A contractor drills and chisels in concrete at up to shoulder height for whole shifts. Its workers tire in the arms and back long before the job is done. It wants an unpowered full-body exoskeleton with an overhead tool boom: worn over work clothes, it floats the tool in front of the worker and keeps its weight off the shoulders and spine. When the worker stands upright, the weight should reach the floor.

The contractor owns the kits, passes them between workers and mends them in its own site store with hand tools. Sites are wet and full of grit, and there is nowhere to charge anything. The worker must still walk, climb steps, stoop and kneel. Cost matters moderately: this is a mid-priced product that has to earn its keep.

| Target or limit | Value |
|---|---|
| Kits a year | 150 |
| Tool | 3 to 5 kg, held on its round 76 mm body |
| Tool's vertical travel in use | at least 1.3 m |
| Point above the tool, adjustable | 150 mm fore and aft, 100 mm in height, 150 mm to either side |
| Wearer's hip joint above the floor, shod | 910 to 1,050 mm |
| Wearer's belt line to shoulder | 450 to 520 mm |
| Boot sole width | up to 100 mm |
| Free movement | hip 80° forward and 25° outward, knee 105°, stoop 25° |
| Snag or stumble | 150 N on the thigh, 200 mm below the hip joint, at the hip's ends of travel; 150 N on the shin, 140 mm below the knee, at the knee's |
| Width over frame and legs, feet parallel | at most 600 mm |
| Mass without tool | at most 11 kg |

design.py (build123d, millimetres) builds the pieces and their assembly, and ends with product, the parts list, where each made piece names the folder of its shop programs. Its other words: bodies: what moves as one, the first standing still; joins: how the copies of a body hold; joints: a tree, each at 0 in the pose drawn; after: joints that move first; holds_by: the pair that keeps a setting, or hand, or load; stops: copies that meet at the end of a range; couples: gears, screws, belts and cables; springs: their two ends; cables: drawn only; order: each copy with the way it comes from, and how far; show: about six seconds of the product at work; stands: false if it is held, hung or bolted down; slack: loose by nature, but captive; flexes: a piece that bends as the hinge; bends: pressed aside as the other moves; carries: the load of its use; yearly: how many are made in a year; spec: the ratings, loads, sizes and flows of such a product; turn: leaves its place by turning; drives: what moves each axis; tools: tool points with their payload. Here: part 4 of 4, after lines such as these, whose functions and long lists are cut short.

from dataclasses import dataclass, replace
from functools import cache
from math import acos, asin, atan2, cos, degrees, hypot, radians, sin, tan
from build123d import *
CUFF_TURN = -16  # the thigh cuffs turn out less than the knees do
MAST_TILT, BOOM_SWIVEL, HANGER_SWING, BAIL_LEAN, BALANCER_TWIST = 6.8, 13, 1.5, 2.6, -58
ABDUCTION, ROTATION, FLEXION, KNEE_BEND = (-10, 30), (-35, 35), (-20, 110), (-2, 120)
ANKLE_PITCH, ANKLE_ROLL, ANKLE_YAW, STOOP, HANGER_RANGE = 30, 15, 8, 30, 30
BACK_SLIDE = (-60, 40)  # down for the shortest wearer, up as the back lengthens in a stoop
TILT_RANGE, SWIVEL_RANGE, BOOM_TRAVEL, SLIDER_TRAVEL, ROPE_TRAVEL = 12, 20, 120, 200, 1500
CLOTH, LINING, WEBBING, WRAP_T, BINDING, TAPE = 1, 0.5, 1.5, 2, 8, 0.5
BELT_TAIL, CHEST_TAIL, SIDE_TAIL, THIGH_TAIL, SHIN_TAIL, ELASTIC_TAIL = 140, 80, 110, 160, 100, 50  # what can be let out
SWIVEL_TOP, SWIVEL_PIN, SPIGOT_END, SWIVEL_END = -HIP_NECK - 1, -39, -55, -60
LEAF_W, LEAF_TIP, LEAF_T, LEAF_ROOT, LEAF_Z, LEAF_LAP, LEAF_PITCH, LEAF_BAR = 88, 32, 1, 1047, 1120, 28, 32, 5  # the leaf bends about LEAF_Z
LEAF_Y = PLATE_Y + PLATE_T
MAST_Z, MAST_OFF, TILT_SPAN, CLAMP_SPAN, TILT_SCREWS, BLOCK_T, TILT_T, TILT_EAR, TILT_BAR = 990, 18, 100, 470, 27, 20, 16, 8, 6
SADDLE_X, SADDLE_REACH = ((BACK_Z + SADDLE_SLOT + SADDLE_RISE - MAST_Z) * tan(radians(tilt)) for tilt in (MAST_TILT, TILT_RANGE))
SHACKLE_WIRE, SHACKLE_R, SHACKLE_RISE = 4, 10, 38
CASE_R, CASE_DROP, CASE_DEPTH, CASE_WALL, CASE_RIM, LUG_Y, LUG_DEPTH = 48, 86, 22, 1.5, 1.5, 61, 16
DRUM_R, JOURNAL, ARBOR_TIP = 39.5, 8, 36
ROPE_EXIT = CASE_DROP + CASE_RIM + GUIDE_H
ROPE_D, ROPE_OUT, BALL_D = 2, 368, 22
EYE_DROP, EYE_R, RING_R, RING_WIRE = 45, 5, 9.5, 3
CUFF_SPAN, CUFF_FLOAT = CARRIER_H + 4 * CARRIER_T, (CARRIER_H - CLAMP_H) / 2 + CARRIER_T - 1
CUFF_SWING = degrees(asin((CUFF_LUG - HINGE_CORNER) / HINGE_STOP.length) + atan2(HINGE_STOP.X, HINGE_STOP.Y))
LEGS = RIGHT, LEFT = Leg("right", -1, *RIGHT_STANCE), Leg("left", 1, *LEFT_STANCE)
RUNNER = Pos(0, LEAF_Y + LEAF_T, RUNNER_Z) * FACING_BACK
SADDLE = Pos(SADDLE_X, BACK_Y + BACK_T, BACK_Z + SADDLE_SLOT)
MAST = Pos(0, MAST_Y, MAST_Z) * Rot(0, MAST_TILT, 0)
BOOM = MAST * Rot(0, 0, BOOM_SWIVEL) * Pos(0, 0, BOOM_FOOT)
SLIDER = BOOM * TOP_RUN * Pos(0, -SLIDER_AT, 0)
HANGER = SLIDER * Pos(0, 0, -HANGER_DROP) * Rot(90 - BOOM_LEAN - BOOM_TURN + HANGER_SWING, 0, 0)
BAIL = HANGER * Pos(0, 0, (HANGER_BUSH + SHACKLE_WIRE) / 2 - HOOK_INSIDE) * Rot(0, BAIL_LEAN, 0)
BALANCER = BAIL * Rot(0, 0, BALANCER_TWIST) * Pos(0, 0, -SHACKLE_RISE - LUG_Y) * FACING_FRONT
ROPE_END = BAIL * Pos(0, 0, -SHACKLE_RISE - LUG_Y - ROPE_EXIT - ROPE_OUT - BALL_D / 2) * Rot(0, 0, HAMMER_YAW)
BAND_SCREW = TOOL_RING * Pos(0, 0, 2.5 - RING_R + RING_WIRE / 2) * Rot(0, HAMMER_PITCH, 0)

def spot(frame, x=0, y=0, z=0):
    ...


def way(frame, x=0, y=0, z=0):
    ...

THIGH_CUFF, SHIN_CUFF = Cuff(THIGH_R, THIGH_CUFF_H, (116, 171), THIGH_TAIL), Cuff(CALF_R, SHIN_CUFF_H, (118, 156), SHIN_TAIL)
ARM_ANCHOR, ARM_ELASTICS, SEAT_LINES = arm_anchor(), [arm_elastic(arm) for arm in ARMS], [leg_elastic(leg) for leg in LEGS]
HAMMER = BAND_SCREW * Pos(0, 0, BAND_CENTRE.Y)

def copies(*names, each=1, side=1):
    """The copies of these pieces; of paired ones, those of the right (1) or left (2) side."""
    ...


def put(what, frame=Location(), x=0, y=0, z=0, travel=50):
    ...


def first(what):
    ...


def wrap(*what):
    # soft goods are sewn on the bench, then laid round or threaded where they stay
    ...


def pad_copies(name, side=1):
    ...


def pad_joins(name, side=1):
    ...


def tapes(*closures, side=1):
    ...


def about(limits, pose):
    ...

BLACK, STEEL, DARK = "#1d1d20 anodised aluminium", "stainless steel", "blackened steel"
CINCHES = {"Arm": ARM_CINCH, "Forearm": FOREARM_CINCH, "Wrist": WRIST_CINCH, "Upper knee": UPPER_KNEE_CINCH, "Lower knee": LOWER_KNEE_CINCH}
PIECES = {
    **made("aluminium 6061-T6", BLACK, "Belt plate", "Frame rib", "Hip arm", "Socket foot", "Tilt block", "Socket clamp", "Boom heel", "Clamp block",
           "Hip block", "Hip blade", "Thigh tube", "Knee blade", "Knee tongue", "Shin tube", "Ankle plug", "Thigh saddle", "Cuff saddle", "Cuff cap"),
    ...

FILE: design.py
def leg_bodies(leg):
    n, name = leg.number, leg.name

    def cuff(kind, k):
        return [f"Cuff keeper-{k}"] + copies("Cuff rivet", "Cuff washer", each=2, side=k) + pad_copies(kind, n) + copies(f"{kind} strap", f"{kind} buckle", each=2, side=n)

    thigh, shin = 2 * n - 1, 2 * n
    nuts = [copies("Pivot washer", "Pivot nut", side=3 * n - 2 + k) for k in range(3)]
    bushes = copies("Block bush", each=4, side=n)
    knee_pad = (pad_copies("Knee", n) + copies("Knee shell", "Upper knee strap", "Upper knee loop", "Lower knee loop", side=n) + tapes("Upper knee", side=n)
                + copies("Lower knee strap", "Lower knee hook tape", "Lower knee loop tape", each=2, side=n))  # it is strapped to the wearer, not to the strut
    return {
        f"{name} hip arm": copies("Hip arm", "Abduction stop", "Flexion stop", "Hip cover", "Hip screw", side=n) + bushes[:2] + nuts[1],
        f"{name} hip": copies("Hip blade", "Rotation stop", side=n) + bushes[2:],
        f"{name} thigh": copies("Thigh tube", "Hip block", "Swivel bush", "Spigot bush", "Thigh collar", "Thigh sleeve", "Thigh saddle", "Knee blade", "Knee fork", "Knee stop", "Knee stop nut", "Pivot screw", side=n)
        + copies("Thigh screw", each=4, side=n) + copies("Fork bolt", "Fork nut", "Clamp screw", "Cuff bush", each=2, side=n) + nuts[2] + [f"Cuff cap-{thigh}"],
        f"{name} thigh cuff": copies("Thigh carrier", "Cuff pin", "Cuff pin washer", "Cuff pin nut", "Elastic buckle", side=n) + [f"{name.title()} leg elastic-1"] + copies("Thigh adjuster", each=2, side=n) + cuff("Thigh", thigh),
        f"{name} shin": copies("Shin tube", "Knee tongue", "Shin sleeve", "Ankle plug", "Rod end", "Rod end nut", "Cuff saddle", "Cuff carrier", side=n) + [f"Cuff cap-{shin}"]
        + copies("Shin screw", "Pivot bush", "Cuff screw", "Clinch nut", each=2, side=n) + copies("Sleeve bolt", "Sleeve nut", each=3, side=n) + cuff("Shin", shin) + knee_pad,
        f"{name} foot": copies("Stirrup", "Stirrup tread", "Rod end ball", "Ankle bolt", "Ankle nut", "Heel band", "Instep strap", "Ladder strap", "Boot buckle", "Buckle rivet", "Buckle washer", side=n)
        + copies("Ankle spacer", each=2, side=n) + copies("Boot rivet", "Boot washer", each=6, side=n),
    }


def straight_ahead(leg):
    """The leg under the hip with its toes to the front, as in a step."""
    return {f"{leg.name} hip abduction": -leg.abduction, f"{leg.name} hip rotation": -leg.rotation, f"{leg.name} cuff.turn": -CUFF_TURN}


def leg_joints(leg):
    """The strut takes weight to the floor when the knee stands on its stop, past straight; bent, it only follows the leg."""
    name = leg.name
    return [
        {"name": f"{name} hip abduction", "type": "hinge", "on": "pelvis", "moves": f"{name} hip arm", "at": spot(leg.hip), "axis": way(leg.hip, y=-leg.side), "range": about(ABDUCTION, leg.abduction)},
        {"name": f"{name} hip flexion", "type": "hinge", "on": f"{name} hip arm", "moves": f"{name} hip", "at": spot(leg.fork), "axis": way(leg.fork, x=-1), "range": about(FLEXION, leg.flexion), "after": {**TOOL_PARKED, **straight_ahead(leg)}},
        {"name": f"{name} hip rotation", "type": "hinge", "on": f"{name} hip", "moves": f"{name} thigh", "at": spot(leg.blade, z=SWIVEL_PIN), "axis": way(leg.blade, z=leg.side), "range": about(ROTATION, leg.rotation)},
        {"name": f"{name} cuff", "type": "turn-slide", "on": f"{name} thigh", "moves": f"{name} thigh cuff", "at": spot(leg.cuff_pin), "axis": way(leg.cuff_pin, z=leg.side),
         "range": {"slide": [-CUFF_FLOAT, CUFF_FLOAT], "turn": about((-CUFF_SWING, CUFF_SWING), CUFF_TURN)}, "holds_by": "hand"},
        {"name": f"{name} knee", "type": "hinge", "on": f"{name} thigh", "moves": f"{name} shin", "at": spot(leg.knee), "axis": way(leg.knee, x=1), "range": about(KNEE_BEND, leg.bend), "holds_by": "hand"},
        {"name": f"{name} ankle", "type": "ball", "on": f"{name} shin", "moves": f"{name} foot", "at": spot(leg.foot), "axis": way(leg.foot, x=1), "holds_by": "hand",
         "range": {"turn": about((-ANKLE_PITCH, ANKLE_PITCH), -leg.pitch), "lean": [-ANKLE_YAW, ANKLE_YAW], "tilt": about((-ANKLE_ROLL, ANKLE_ROLL), leg.roll)}},
    ]


def leg_stops(leg):
    n = leg.number
    pairs = {"hip abduction": (about(ABDUCTION, leg.abduction), "Abduction stop", ["Mast plate-1"] * 2), "hip rotation": (about(ROTATION, leg.rotation), "Hip block", [f"Rotation stop-{n}"] * 2),
             "hip flexion": (about(FLEXION, leg.flexion), "Hip blade", [f"Flexion stop-{n}"] * 2), "knee": (about(KNEE_BEND, leg.bend), "Knee tongue", copies("Knee stop", "Knee fork", side=n)),
             "cuff.turn": (about((-CUFF_SWING, CUFF_SWING), CUFF_TURN), "Thigh carrier", [f"Thigh saddle-{n}"] * 2),
             "cuff.slide": ((-CUFF_FLOAT, CUFF_FLOAT), "Thigh carrier", copies("Cuff bush", each=2, side=n)[::leg.side])}
    return [{"joint": f"{leg.name} {joint}", "at": at, "between": [f"{mover}-{n}", stop]} for joint, (ends, mover, stops) in pairs.items() for at, stop in zip(ends, stops)]


def side_joins(leg):
    """The seams, fits and clamps of one side. Straps are stitched through the whole pad."""
    # "tie" is webbing threaded round a bar, and held by a slide, by the buckle's own grip or by hook and loop
    n, hand = leg.number, leg.name.title()
    pair = lambda a, b, how: [*copies(a, b, side=n), how]
    shoulder, arm_band = (f"{hand} {piece}-1" for piece in ("shoulder cover", "arm elastic"))
    bushes = copies("Block bush", each=4, side=n)
    joins = [*([copy, f"Hip arm-{n}", "press"] for copy in bushes[:2] + copies("Abduction stop", "Flexion stop", side=n)), pair("Rotation stop", "Hip blade", "press"),
             pair("Swivel bush", "Hip block", "press"), pair("Spigot bush", "Hip block", "press"), *([bush, f"Thigh saddle-{n}", "press"] for bush in copies("Cuff bush", each=2, side=n)),
             pair("Stirrup tread", "Stirrup", "glue"), [f"Elastic buckle-{n}", f"{hand} leg elastic-1", "clamp"], [f"Elastic buckle-{n}", f"Thigh strap-{2 * n}", "sew"],
             [f"Belt strap-{n}", "Belt stiffener-1", "sew"], [f"Chest keeper-{n}", shoulder, "sew"],
             *([copy, f"{closure} strap-{k}", "sew"] for closure in CINCHES for k in ((2 * n - 1, 2 * n) if closure == "Lower knee" else (n,)) for copy in tapes(closure, side=k)),
             *([copy, f"Hand cuff-{n}", "sew"] for copy in (*tapes("Hand", side=n), arm_band)),
             *([bush, f"Hip blade-{n}", "press"] for bush in bushes[2:]), *([bush, f"Knee tongue-{n}", "press"] for bush in copies("Pivot bush", each=2, side=n)),
             pair("Hip cover", "Hip arm", "glue"), pair("Thigh sleeve", "Thigh tube", "glue"),
             *pad_joins("Knee", n), *(pair(piece, "Knee cover", "sew") for piece in ("Knee shell", "Upper knee strap")), pair("Upper knee strap", "Upper knee loop", "tie"),
             *pad_joins(f"{hand} shoulder"), [shoulder, "Back panel-1", "sew"],
             [f"Side strap-{n}", shoulder, "sew"], [f"Side tab-{n}", "Back panel-1", "sew"], pair("Side tab", "Side loop", "sew"), pair("Side strap", "Side loop", "tie"), pair("Side strap", "Side adjuster", "tie"),
             [f"Hip patch-{n}", "Belt cover-1", "sew"], pair("Belt strap", "Hip patch", "sew"), *([f"Belt strap-{n}", copy, "tie"] for copy in ("Belt buckle-1", *copies("Belt adjuster", each=2, side=n))),
             [f"Arm anchor-{n}", shoulder, "sew"], pair("Anchor buckle", "Arm strap", "sew"), pair("Anchor buckle", "Arm anchor", "clamp"), pair("Pull tab", "Hand cuff", "sew"), pair("Hand cuff", "Wrist cuff", "sew"),
             *(pair(f"{limb} strap", f"{limb} cuff", "sew") for limb in ("Arm", "Forearm", "Wrist")),
             pair("Arm strap", "Strap loop", "tie"), pair("Forearm strap", "Forearm loop", "tie"), pair("Wrist strap", "Wrist loop", "tie"),
             pair("Cam buckle", "Arm loop tape", "sew"), [f"Cam buckle-{n}", arm_band, "clamp"], pair("Forearm keeper", "Forearm cuff", "sew"), [arm_band, f"Wrist strap-{n}", "sew"],
             *([strap, slide, "tie"] for strap, slide in zip(copies("Thigh strap", each=2, side=n), copies("Thigh adjuster", each=2, side=n)))]
    for row in (1, 2):
        strap, how = (f"Chest strap-{row}", "tie") if leg is RIGHT else (f"Chest tab-{row}", "sew")
        joins += [[strap, shoulder, "sew"], [strap, f"Chest buckle-{row}", how]]
    for k, kind in ((2 * n - 1, "Thigh"), (2 * n, "Shin")):
        joins += pad_joins(kind, n) + [[f"Cuff keeper-{k}", f"{kind} cover-{n}", "sew"]]
        for strap, buckle in zip(copies(f"{kind} strap", each=2, side=n), copies(f"{kind} buckle", each=2, side=n)):
            joins += [[strap, f"{kind} cover-{n}", "sew"], [strap, buckle, "tie"]]
    return joins + [[nut, f"Cuff carrier-{n}", "press"] for nut in copies("Clinch nut", each=2, side=n)]


def pinned(leg, k, screw):
    """The screw, washer and nut of one of a leg's three pivots."""
    return [put(screw, leg.pins[k], z=1), *(put(f"{piece}-{3 * leg.number - 2 + k}", leg.pins[k], z=-1, travel=15) for piece in ("Pivot washer", "Pivot nut"))]


def hip_arm_order(leg):
    n, name = leg.number, f"{leg.name} hip arm"
    bushes = [put(bush, leg.pins[0], z=(-1) ** k) for k, bush in enumerate(copies("Block bush", each=4, side=n)[:2])]
    return [{"group": name, "steps": [first(f"Hip arm-{n}"), *bushes, put(f"Abduction stop-{n}", y=1), put(f"Flexion stop-{n}", leg.fork, x=leg.side)]}, put("@" + name, y=1, travel=150)]


def leg_order(leg):
    """One strut, built down from its hip arm."""
    n, out, name = leg.number, leg.side, leg.name
    one = lambda piece, k=n: f"{piece}-{k}"

    def eye(piece, bushes, pin):
        return {"group": one(piece.lower()), "steps": [first(one(piece)), put(bushes[0], pin, z=1), put(bushes[1], pin, z=-1)]}

    def cuff(kind, k, frame, *carrier):
        rivets, washers = copies("Cuff rivet", each=2, side=k), copies("Cuff washer", each=2, side=k)
        steps = [*carrier, *wrap(*pad_copies(kind, n))]
        for rivet, washer, seat in zip(rivets, washers, THIGH_CUFF.rivets):
            steps += [put(washer, frame * seat, z=-1, travel=20), put(rivet, frame * seat, z=1, travel=20)]
        if kind == "Thigh":
            steps.append(put(copies("Thigh adjuster", each=2, side=n), frame * THIGH_CUFF.slide, z=1))
        steps += [put(copies(f"{kind} buckle", each=2, side=n), frame * THIGH_CUFF.buckle, z=1), *wrap(*copies(f"{kind} strap", each=2, side=n), one("Cuff keeper", k))]
        return [{"group": f"{name} {kind.lower()} cuff", "steps": steps}, put(f"@{name} {kind.lower()} cuff", frame, x=1)]

    upper, lower = leg.clamps
    screws, bolts, nuts = copies("Thigh screw", each=4, side=n), copies("Sleeve bolt", each=3, side=n), copies("Sleeve nut", each=3, side=n)
    rivets, washers, spacers = copies("Boot rivet", each=6, side=n), copies("Boot washer", each=6, side=n), copies("Ankle spacer", each=2, side=n)
    return [
        eye("Hip blade", copies("Block bush", each=4, side=n)[2:], leg.pins[1]),
        {"group": f"{name} swivel", "steps": [first(one("Hip block")), *(put(what, leg.thigh, z=1) for what in (one("Spigot bush"), one("Swivel bush"), "@" + one("hip blade"))), put(one("Rotation stop"), leg.blade, y=1)]},
        put(f"@{name} swivel", leg.fork, y=-1), *pinned(leg, 1, one("Hip screw")),
        put(one("Thigh tube"), leg.thigh, z=-1, travel=60), put(screws[:2], leg.thigh, x=out),
        put(one("Thigh collar"), leg.thigh, z=-1, travel=60), put(one("Knee blade"), leg.thigh, z=-1, travel=120), put(screws[2:], leg.thigh, x=out),
        put(one("Knee fork"), leg.knee, z=-1), put(copies("Fork bolt", each=2, side=n), leg.knee, x=out), put(copies("Fork nut", each=2, side=n), leg.knee, x=-out),
        {"group": f"{name} knee stop", "steps": [first(one("Knee stop")), put(one("Knee stop nut"), leg.knee, y=1)]}, put(f"@{name} knee stop", leg.knee, y=-1),
        eye("Knee tongue", copies("Pivot bush", each=2, side=n), leg.pins[2]), put("@" + one("knee tongue"), leg.shin, z=-1), *pinned(leg, 2, one("Pivot screw")),
        put(one("Shin tube"), leg.shin, z=-1, travel=60), put(copies("Shin screw", each=2, side=n), leg.shin, x=out),
        put(one("Shin sleeve"), leg.shin, z=-1, travel=100), put(one("Ankle plug"), leg.shin, z=-1), put(bolts, leg.shin, y=-1), put(nuts, leg.shin, y=1),
        {"group": f"{name} rod end", "steps": [{"put": copies("Rod end", "Rod end ball", side=n)}, put(one("Rod end nut"), leg.shin, z=1)]}, put(f"@{name} rod end", leg.shin, z=-1),
        {"group": f"{name} instep", "steps": [first(one("Boot buckle")), *wrap(one("Instep strap")), put(one("Buckle washer"), leg.foot, x=-out, travel=20), put(one("Buckle rivet"), leg.foot, x=out),
                                             put(one("Ladder strap"), leg.instep, y=-1)]},
        {"group": f"{name} boot fitting", "steps": [first(one("Stirrup")), put(f"@{name} instep", leg.instep, y=1), *wrap(one("Stirrup tread"), one("Heel band")),
                                                   put(washers[:3], leg.foot, x=out), put(washers[3:], leg.foot, x=-out, travel=20), put(rivets[:3], leg.foot, x=out), put(rivets[3:], leg.foot, x=-out),
                                                   put(one("Ankle bolt"), leg.foot, x=-out), put(spacers[0], leg.foot, x=out)]},
        put(f"@{name} boot fitting", leg.foot, x=-out), put(spacers[1], leg.foot, x=out), put(one("Ankle nut"), leg.foot, x=out),
        eye("Thigh saddle", copies("Cuff bush", each=2, side=n), leg.cuff_pin), put("@" + one("thigh saddle"), upper, x=1), put(one("Cuff cap", 2 * n - 1), upper, x=-1), put(copies("Clamp screw", each=2, side=n), upper, x=-1),
        *cuff("Thigh", 2 * n - 1, leg.cuffs[0], first(one("Thigh carrier"))),
        {"put": [one("Cuff pin")], "path": [way(leg.cuff_pin, z=55), way(leg.cuff_pin, y=150)]}, *(put(one(piece), leg.cuff_pin, z=-1, travel=12) for piece in ("Cuff pin washer", "Cuff pin nut")),
        put(one("Cuff saddle"), lower, x=1), put(one("Cuff cap", 2 * n), lower, x=-1),
        *cuff("Shin", 2 * n, leg.cuffs[1], first(one("Cuff carrier")), put(copies("Clinch nut", each=2, side=n), lower, x=1)), put(copies("Cuff screw", each=2, side=n), lower, x=-1),
        *wrap(one("Thigh sleeve"), one("Hip cover")), put(one("Elastic buckle"), y=1), *wrap(f"{name.title()} leg elastic-1"),
        {"group": f"{name} knee pad", "steps": [first(one("Knee shell")), put(copies("Upper knee loop", "Lower knee loop", side=n), leg.knee_pad, y=1),
                                               *wrap(*pad_copies("Knee", n), one("Upper knee strap"), *tapes("Upper knee", side=n), *copies("Lower knee strap", "Lower knee loop tape", "Lower knee hook tape", each=2, side=n))]},
        put(f"@{name} knee pad", leg.knee_pad, y=-1, travel=200),
    ]


ARM_CLOSURES = ("Arm", "Forearm", "Wrist", "Hand")


def vest_side(leg):
    n, hand = leg.number, leg.name.title()
    return [put(copies("Side loop", "Side adjuster", "Strap loop", "Cam buckle", "Anchor buckle", "Forearm loop", "Wrist loop", side=n), x=leg.side),
            *wrap(*pad_copies(f"{hand} shoulder"), *copies("Side tab", "Side strap", "Arm anchor", "Arm strap", "Arm cuff", side=n), f"{hand} arm elastic-1",
                  *copies("Forearm keeper", "Forearm cuff", "Forearm strap", "Wrist strap", "Wrist cuff", "Hand cuff", "Pull tab", side=n), *tapes(*ARM_CLOSURES, side=n))]


HAMMER_PARTS = copies("Hammer motor", "Hammer grip", "Hammer sleeve", "Hammer gearbox", "Hammer chuck")

# Screws in tapped metal go in with threadlocker, except the pinch, tilt, saddle and wing screws. The guide screw and the two bolts through each shin tube are pins: their lock nuts are only snugged.
# Each knee stop is set with the strut on a gauge, and then locked by its nut. A hex key draws each pinch screw to 5 N m; its ring then holds over 30 N m of swivel.
# The two screws of each cuff clamp are drawn to 1.5 N m and no more, as they squeeze a thin tube.
ORDER = [
    first("Belt plate-1"), put("Lumbar leaf-1", y=1), put("Leaf bar-1", y=1), put(copies("Leaf screw", each=3), y=-1),
    put("Runner screw-1", y=-1), *(put(f"{piece}-1", y=1) for piece in ("Glide washer", "Back plate", "Back runner", "Runner nut", "Mast saddle")),
    put("Saddle bar-1", y=-1), put(copies("Saddle washer", each=2), y=1), put(copies("Saddle screw", each=2), y=1), put("Belt stiffener-1", y=-1),
    *wrap(*pad_copies("Belt"), "Back panel-1"), put(copies("Belt washer", each=8) + copies("Back washer", each=4), y=-1), put(copies("Belt rivet", each=8) + copies("Back rivet", each=4), y=1),
    put(copies("Frame bolt", each=4), y=-1), put(copies("Frame rib", each=2), y=1), *hip_arm_order(RIGHT), *hip_arm_order(LEFT),
    {"group": "socket", "steps": [first("Socket-1"), put("Tilt block-1", MAST, z=-1, travel=140), put("Socket foot-1", MAST, z=-1),
                                  *(put(what, y=-1, travel=60) for what in ("Mast plate-1", "Mast pin-1", "Tilt bar-1")),
                                  *(put(what, y=1) for what in (copies("Tilt washer", each=2), copies("Tilt screw", each=2), "Mast washer-1", "Mast nut-1"))]},
    put("@socket", y=1), *(step for leg in LEGS for step in pinned(leg, 0, f"Abduction pin-{leg.number}")), put(copies("Frame nut", each=4), y=1),
    put(["Belt buckle-1", *copies("Belt adjuster", each=4), *copies("Chest buckle", "Chest adjuster", each=2)], y=-1),
    *wrap(*copies("Hip patch", "Belt strap", each=2), "Mast strap-1", "Back spacer-1"), *vest_side(RIGHT), *vest_side(LEFT),
    *wrap("Back pad-1", "Back lining-1", *copies("Chest strap", "Chest tab", "Chest keeper", each=2)),
    *leg_order(RIGHT), *leg_order(LEFT), *wrap("Pouch-1", *copies("Pouch side", each=2)),
    {"group": "boom", "steps": [first("Boom-1"), put("Socket clamp-1", BOOM, z=-1, travel=200), put("Pinch screw-1", MAST, x=1), put("Boom heel-1", BOOM, z=-1), put("Heel pin-1", BOOM, x=1)]},
    put("@boom", BOOM, z=1, travel=320), put("Guide screw-1", MAST, x=1), put("Guide nut-1", MAST, x=-1), put("Pinch screw-2", MAST, x=1),
    put("Boom stop-1", SLIDER, x=1), put("Clamp block-1", SLIDER, y=-1, travel=300), put("Boom stop-2", SLIDER, x=1), put("End plug-1", SLIDER, y=-1),
    {"group": "balancer", "steps": [{"put": copies("Case back", "Case front", "Rope guide", "Hanger plate", "Drum", "Arbor", "Tension knob", "Knob screw")}]},
    {"group": "hook", "steps": [first("Snap hook-1"), put("Hanger bush-1", SLIDER, x=1)]}, put("@hook", SLIDER, z=-1), put("Wing screw-1", SLIDER, x=1),
    {**put("Shackle-1", BALANCER, y=0.1, z=1, travel=70), "turn": {"at": spot(BAIL, z=-SHACKLE_R), "axis": way(BALANCER, x=1), "angle": 90}}, put("@balancer", BALANCER, y=-1), put("Shackle pin-1", BALANCER, z=1),
    *(put(what, ROPE_END, z=-1) for what in (copies("Stop ball", "Rope clamp", "Rope eye"), "Snap hook-2", "Tool ring-1")),
    {"group": "tool", "steps": [{"put": HAMMER_PARTS}, {"put": ["Tool band-1"], "in_place": "opened"}]},
    put("@tool", ROPE_END, z=-1, travel=30), put("Band screw-1", BAND_SCREW, y=-1), put("Band nut-1", BAND_SCREW, y=1),
]

PAY_OUT = radians(DRUM_R)  # mm of rope for a degree of the drum
TILT_ENDS, SWIVEL_ENDS = about((-TILT_RANGE, TILT_RANGE), MAST_TILT), about((-SWIVEL_RANGE, SWIVEL_RANGE), BOOM_SWIVEL)
TOOL_PARKED = {"drum": -450}
DOWN_THE_ROPE = way(BAIL, z=-1)
OFF_THE_MAST = {**TOOL_PARKED, "back flex": 10}  # a slight stoop takes the saddle off the mast, so that each can be set by itself
MAST_UPRIGHT = {**TOOL_PARKED, "mast tilt": -MAST_TILT, "saddle": -SADDLE_X}
SADDLE_ENDS = about((-SADDLE_REACH, SADDLE_REACH), SADDLE_X)

product = {
    "name": "Passive full-body exoskeleton with tool boom",
    "yearly": 150,
    "pieces": PIECES,
    "bodies": {
        "pelvis": copies("Belt plate", "Mast plate"),
        "runner": copies("Back runner", "Glide washer", "Runner screw", "Runner nut"),
        "saddle": copies("Mast saddle", "Saddle bar") + copies("Saddle screw", "Saddle washer", each=2),
        "back": copies("Back plate", "Back panel", "Back spacer", "Back pad", "Back lining", "Mast strap", "Right arm elastic", "Left arm elastic") + tapes(*ARM_CLOSURES) + tapes(*ARM_CLOSURES, side=2)
        + copies("Back rivet", "Back washer", each=4) + pad_copies("Right shoulder") + pad_copies("Left shoulder")
        + copies("Chest strap", "Chest tab", "Chest buckle", "Chest adjuster", "Side strap", "Side tab", "Side loop", "Side adjuster", "Arm anchor", "Arm cuff", "Arm strap", "Strap loop", "Cam buckle",
                 "Chest keeper", "Anchor buckle", "Forearm keeper", "Forearm cuff", "Forearm strap", "Forearm loop", "Wrist cuff", "Wrist strap", "Wrist loop", "Hand cuff", "Pull tab", each=2),  # the arm cuffs follow the wearer's arms
        "socket": copies("Socket", "Socket foot", "Tilt block", "Tilt bar", "Socket clamp", "Guide screw", "Guide nut") + copies("Pinch screw", "Tilt washer", "Tilt screw", each=2),
        "boom": copies("Boom", "Boom heel", "Heel pin", "End plug") + copies("Boom stop", each=2),
        "clamp block": copies("Clamp block", "Wing screw", "Hanger bush"),
        "top hook": ["Snap hook-1"],
        "shackle": copies("Shackle", "Shackle pin"),
        "balancer": copies("Case back", "Case front", "Rope guide", "Hanger plate"),
        "arbor": copies("Arbor", "Tension knob", "Knob screw"),
        "drum": ["Drum-1"],
        "tool": copies("Rope eye", "Stop ball", "Rope clamp", "Tool ring", "Tool band", "Band screw", "Band nut") + HAMMER_PARTS + ["Snap hook-2"],  # hook and ring swing loose
        **leg_bodies(RIGHT), **leg_bodies(LEFT),
    },
    "joins": [*side_joins(RIGHT), *side_joins(LEFT), *pad_joins("Belt"), ["Belt stiffener-1", "Belt cover-1", "sew"], ["Mast strap-1", "Back panel-1", "sew"],
              ["Back spacer-1", "Back panel-1", "glue"], ["Back pad-1", "Back spacer-1", "glue"], ["Back lining-1", "Back pad-1", "glue"], ["Pouch-1", "Belt strap-2", "sew"],
              *([side, "Pouch-1", "sew"] for side in copies("Pouch side", each=2)), *([f"Chest strap-{row}", f"Chest adjuster-{row}", "tie"] for row in (1, 2)),
              *([copy, "Boom-1", "press"] for copy in ("End plug-1", "Heel pin-1", *copies("Boom stop", each=2))), ["Heel pin-1", "Boom heel-1", "press"],
              ["Snap hook-2", "Rope eye-1", "linked"], ["Tool ring-1", "Snap hook-2", "linked"], ["Tool ring-1", "Band screw-1", "linked"], ["Tool band-1", "Hammer motor-1", "clamp"],
              ["Socket clamp-1", "Socket-1", "clamp"]],
    "joints": [
        {"name": "back flex", "type": "hinge", "on": "pelvis", "moves": "runner", "at": [0, LEAF_Y + LEAF_T / 2, LEAF_Z], "axis": [1, 0, 0], "range": [0, STOOP], "flexes": "Lumbar leaf-1"},
        {"name": "back length", "type": "slide", "on": "runner", "moves": "back", "at": spot(RUNNER), "axis": [0, 0, 1], "range": list(BACK_SLIDE), "after": MAST_UPRIGHT, "holds_by": "hand"},  # the vest hangs on the shoulders
        {"name": "saddle", "type": "slide", "on": "back", "moves": "saddle", "at": spot(SADDLE), "axis": [1, 0, 0], "range": SADDLE_ENDS, "after": OFF_THE_MAST, "holds_by": ["Mast saddle-1", "Back plate-1"]},
        {"name": "mast tilt", "type": "hinge", "on": "pelvis", "moves": "socket", "at": spot(MAST), "axis": [0, 1, 0], "range": TILT_ENDS, "after": OFF_THE_MAST, "holds_by": ["Tilt block-1", "Mast plate-1"]},
        {"name": "boom", "type": "turn-slide", "on": "socket", "moves": "boom", "at": spot(MAST, z=CLAMP_SPAN), "axis": way(MAST, z=1),
         "range": {"slide": [-BOOM_TRAVEL / 2, BOOM_TRAVEL / 2], "turn": SWIVEL_ENDS}, "after": TOOL_PARKED, "holds_by": ["Socket clamp-1", "Boom-1"]},
        {"name": "clamp block", "type": "slide", "on": "boom", "moves": "clamp block", "at": spot(SLIDER), "axis": way(SLIDER, y=-1), "range": [-SLIDER_TRAVEL / 2, SLIDER_TRAVEL / 2], "after": TOOL_PARKED, "holds_by": ["Clamp block-1", "Boom-1"]},
        {"name": "hook swing", "type": "hinge", "on": "clamp block", "moves": "top hook", "at": spot(HANGER), "axis": way(HANGER, x=1), "range": [-HANGER_RANGE, HANGER_RANGE], "after": TOOL_PARKED, "slack": True, "holds_by": "hand"},
        {"name": "hanger", "type": "ball", "on": "top hook", "moves": "shackle", "at": spot(BAIL), "axis": way(BAIL, z=1), "slack": True, "holds_by": "hand"},
        {"name": "case swing", "type": "hinge", "on": "shackle", "moves": "balancer", "at": spot(BALANCER, y=LUG_Y), "axis": way(BALANCER, z=1), "range": [-HANGER_RANGE, HANGER_RANGE], "after": TOOL_PARKED, "slack": True, "holds_by": "hand"},
        {"name": "tension", "type": "hinge", "on": "balancer", "moves": "arbor", "at": spot(BALANCER), "axis": way(BALANCER, z=1), "holds_by": ["Arbor-1", "Case back-1"]},
        {"name": "drum", "type": "hinge", "on": "arbor", "moves": "drum", "at": spot(BALANCER), "axis": way(BALANCER, z=-1), "range": [-ROPE_OUT / PAY_OUT, (ROPE_TRAVEL - ROPE_OUT) / PAY_OUT], "holds_by": ["Drum-1", "Arbor-1"]},
        {"name": "rope", "type": "cord", "on": "balancer", "moves": "tool", "at": spot(BALANCER, y=-ROPE_EXIT), "axis": DOWN_THE_ROPE, "range": [-ROPE_OUT, ROPE_TRAVEL - ROPE_OUT]},
        *leg_joints(RIGHT), *leg_joints(LEFT),
    ],
    "stops": [*leg_stops(RIGHT), *leg_stops(LEFT), {"joint": "back flex", "at": 0, "between": ["Mast saddle-1", "Socket-1"]},
              *({"joint": "back length", "at": at, "between": ["Back plate-1", "Back runner-1"]} for at in BACK_SLIDE),
              *({"joint": "saddle", "at": at, "between": [screw, "Back plate-1"]} for at, screw in zip(SADDLE_ENDS, copies("Saddle screw", each=2))),
              *({"joint": "mast tilt", "at": at, "between": [screw, "Mast plate-1"]} for at, screw in zip(TILT_ENDS, copies("Tilt screw", each=2))),
              *({"joint": "boom.slide", "at": way_out * BOOM_TRAVEL / 2, "between": ["Boom heel-1", "Guide screw-1"]} for way_out in (-1, 1)),
              *({"joint": "boom.turn", "at": at, "between": ["Boom heel-1", "Guide screw-1"]} for at in SWIVEL_ENDS),
              *({"joint": "clamp block", "at": way_out * SLIDER_TRAVEL / 2, "between": ["Clamp block-1", stop]} for way_out, stop in zip((-1, 1), copies("Boom stop", each=2)))],
    "couples": [{"follows": "rope", "drive": "drum", "ratio": PAY_OUT, "drum": "Drum-1"}],
    "bends": [["Mast strap-1", copy] for copy in copies("Socket", "Socket clamp", "Boom", "Heel pin", "Boom heel") + copies("Pinch screw", each=2)],
    # each leg elastic gains 1.1 N a mm and is drawn up to about 110 N by its tail; behind the hips, the two pull against the tool's forward moment
    "springs": [{"copy": f"{leg.name.title()} leg elastic-1", "from": ["pelvis", spot(leg.elastic * line.frame(line.length, WEBBING))], "to": [f"{leg.name} thigh cuff", spot(leg.elastic * line.frame(ELASTIC_TAIL))]}
                for leg, line in zip(LEGS, SEAT_LINES)],
    "cables": [  # the balancer's 2 mm steel rope, from its guide to the tool
        {"d": ROPE_D, "finish": DARK, "through": [["balancer", spot(BALANCER, y=-ROPE_EXIT), DOWN_THE_ROPE], ["tool", spot(ROPE_END, z=BALL_D / 2), DOWN_THE_ROPE], ["tool", spot(ROPE_END, z=9 - EYE_DROP), DOWN_THE_ROPE]]}],
    "order": ORDER,
    "show": [
        {"move": {"drum": -450, "right hip rotation": -RIGHT.rotation, "right cuff.turn": -CUFF_TURN, "right hip flexion": 56, "right knee": 65, "right ankle.turn": -12}, "seconds": 1.3},
        {"move": {"drum": 0, "right hip rotation": 0, "right cuff.turn": 0, "right hip flexion": 0, "right knee": 0, "right ankle.turn": 0, "right hip abduction": 12}, "seconds": 1.1},
        {"move": {"drum": -450, "right hip abduction": 0, **straight_ahead(LEFT), "left hip flexion": 50, "left knee": 65, "left ankle.turn": -12,
                  "mast tilt": -MAST_TILT, "saddle": -SADDLE_X, "boom.turn": -BOOM_SWIVEL, "boom.slide": 40, "clamp block": 60}, "seconds": 1.4},
        {"move": {"drum": 250, "tension": 180, "left hip rotation": 0, "left cuff.turn": 0, "left hip flexion": 0, "left knee": 0, "left ankle.turn": 0, "left hip abduction": 8, "back flex": 16, "back length": 20, "hook swing": -8}, "seconds": 1.3},
        {"move": {"drum": 0, "tension": 0, "left hip abduction": 0, "back flex": 0, "back length": 0, "hook swing": 0, "mast tilt": 0, "saddle": 0, "boom.turn": 0, "boom.slide": 0, "clamp block": 0}, "seconds": 1.2},
    ],
    "drives": [],  # passive: the wearer moves every axis
    "carries": [{"on": ["Wing screw-1"], "newtons": 50}],
    "tools": [{"on": "Tool band-1", "at": spot(HAMMER), "payload_kg": 5}],
    "stands": False,
    "spec": {"grams": 8400,
             "loads": [{"on": "Wing screw-1", "newtons": 70, "way": [0, 0, -1], "at": spot(HANGER)},  # the balancer with its rope fully out
                       *({"joint": f"{leg.name} {joint}", "newton_metres": moment} for leg in LEGS for joint, moment in (("hip abduction", 35), ("hip rotation", 18), ("hip flexion", 30), ("knee", 21)))]},  # 150 N at the cuff, against the stops
}
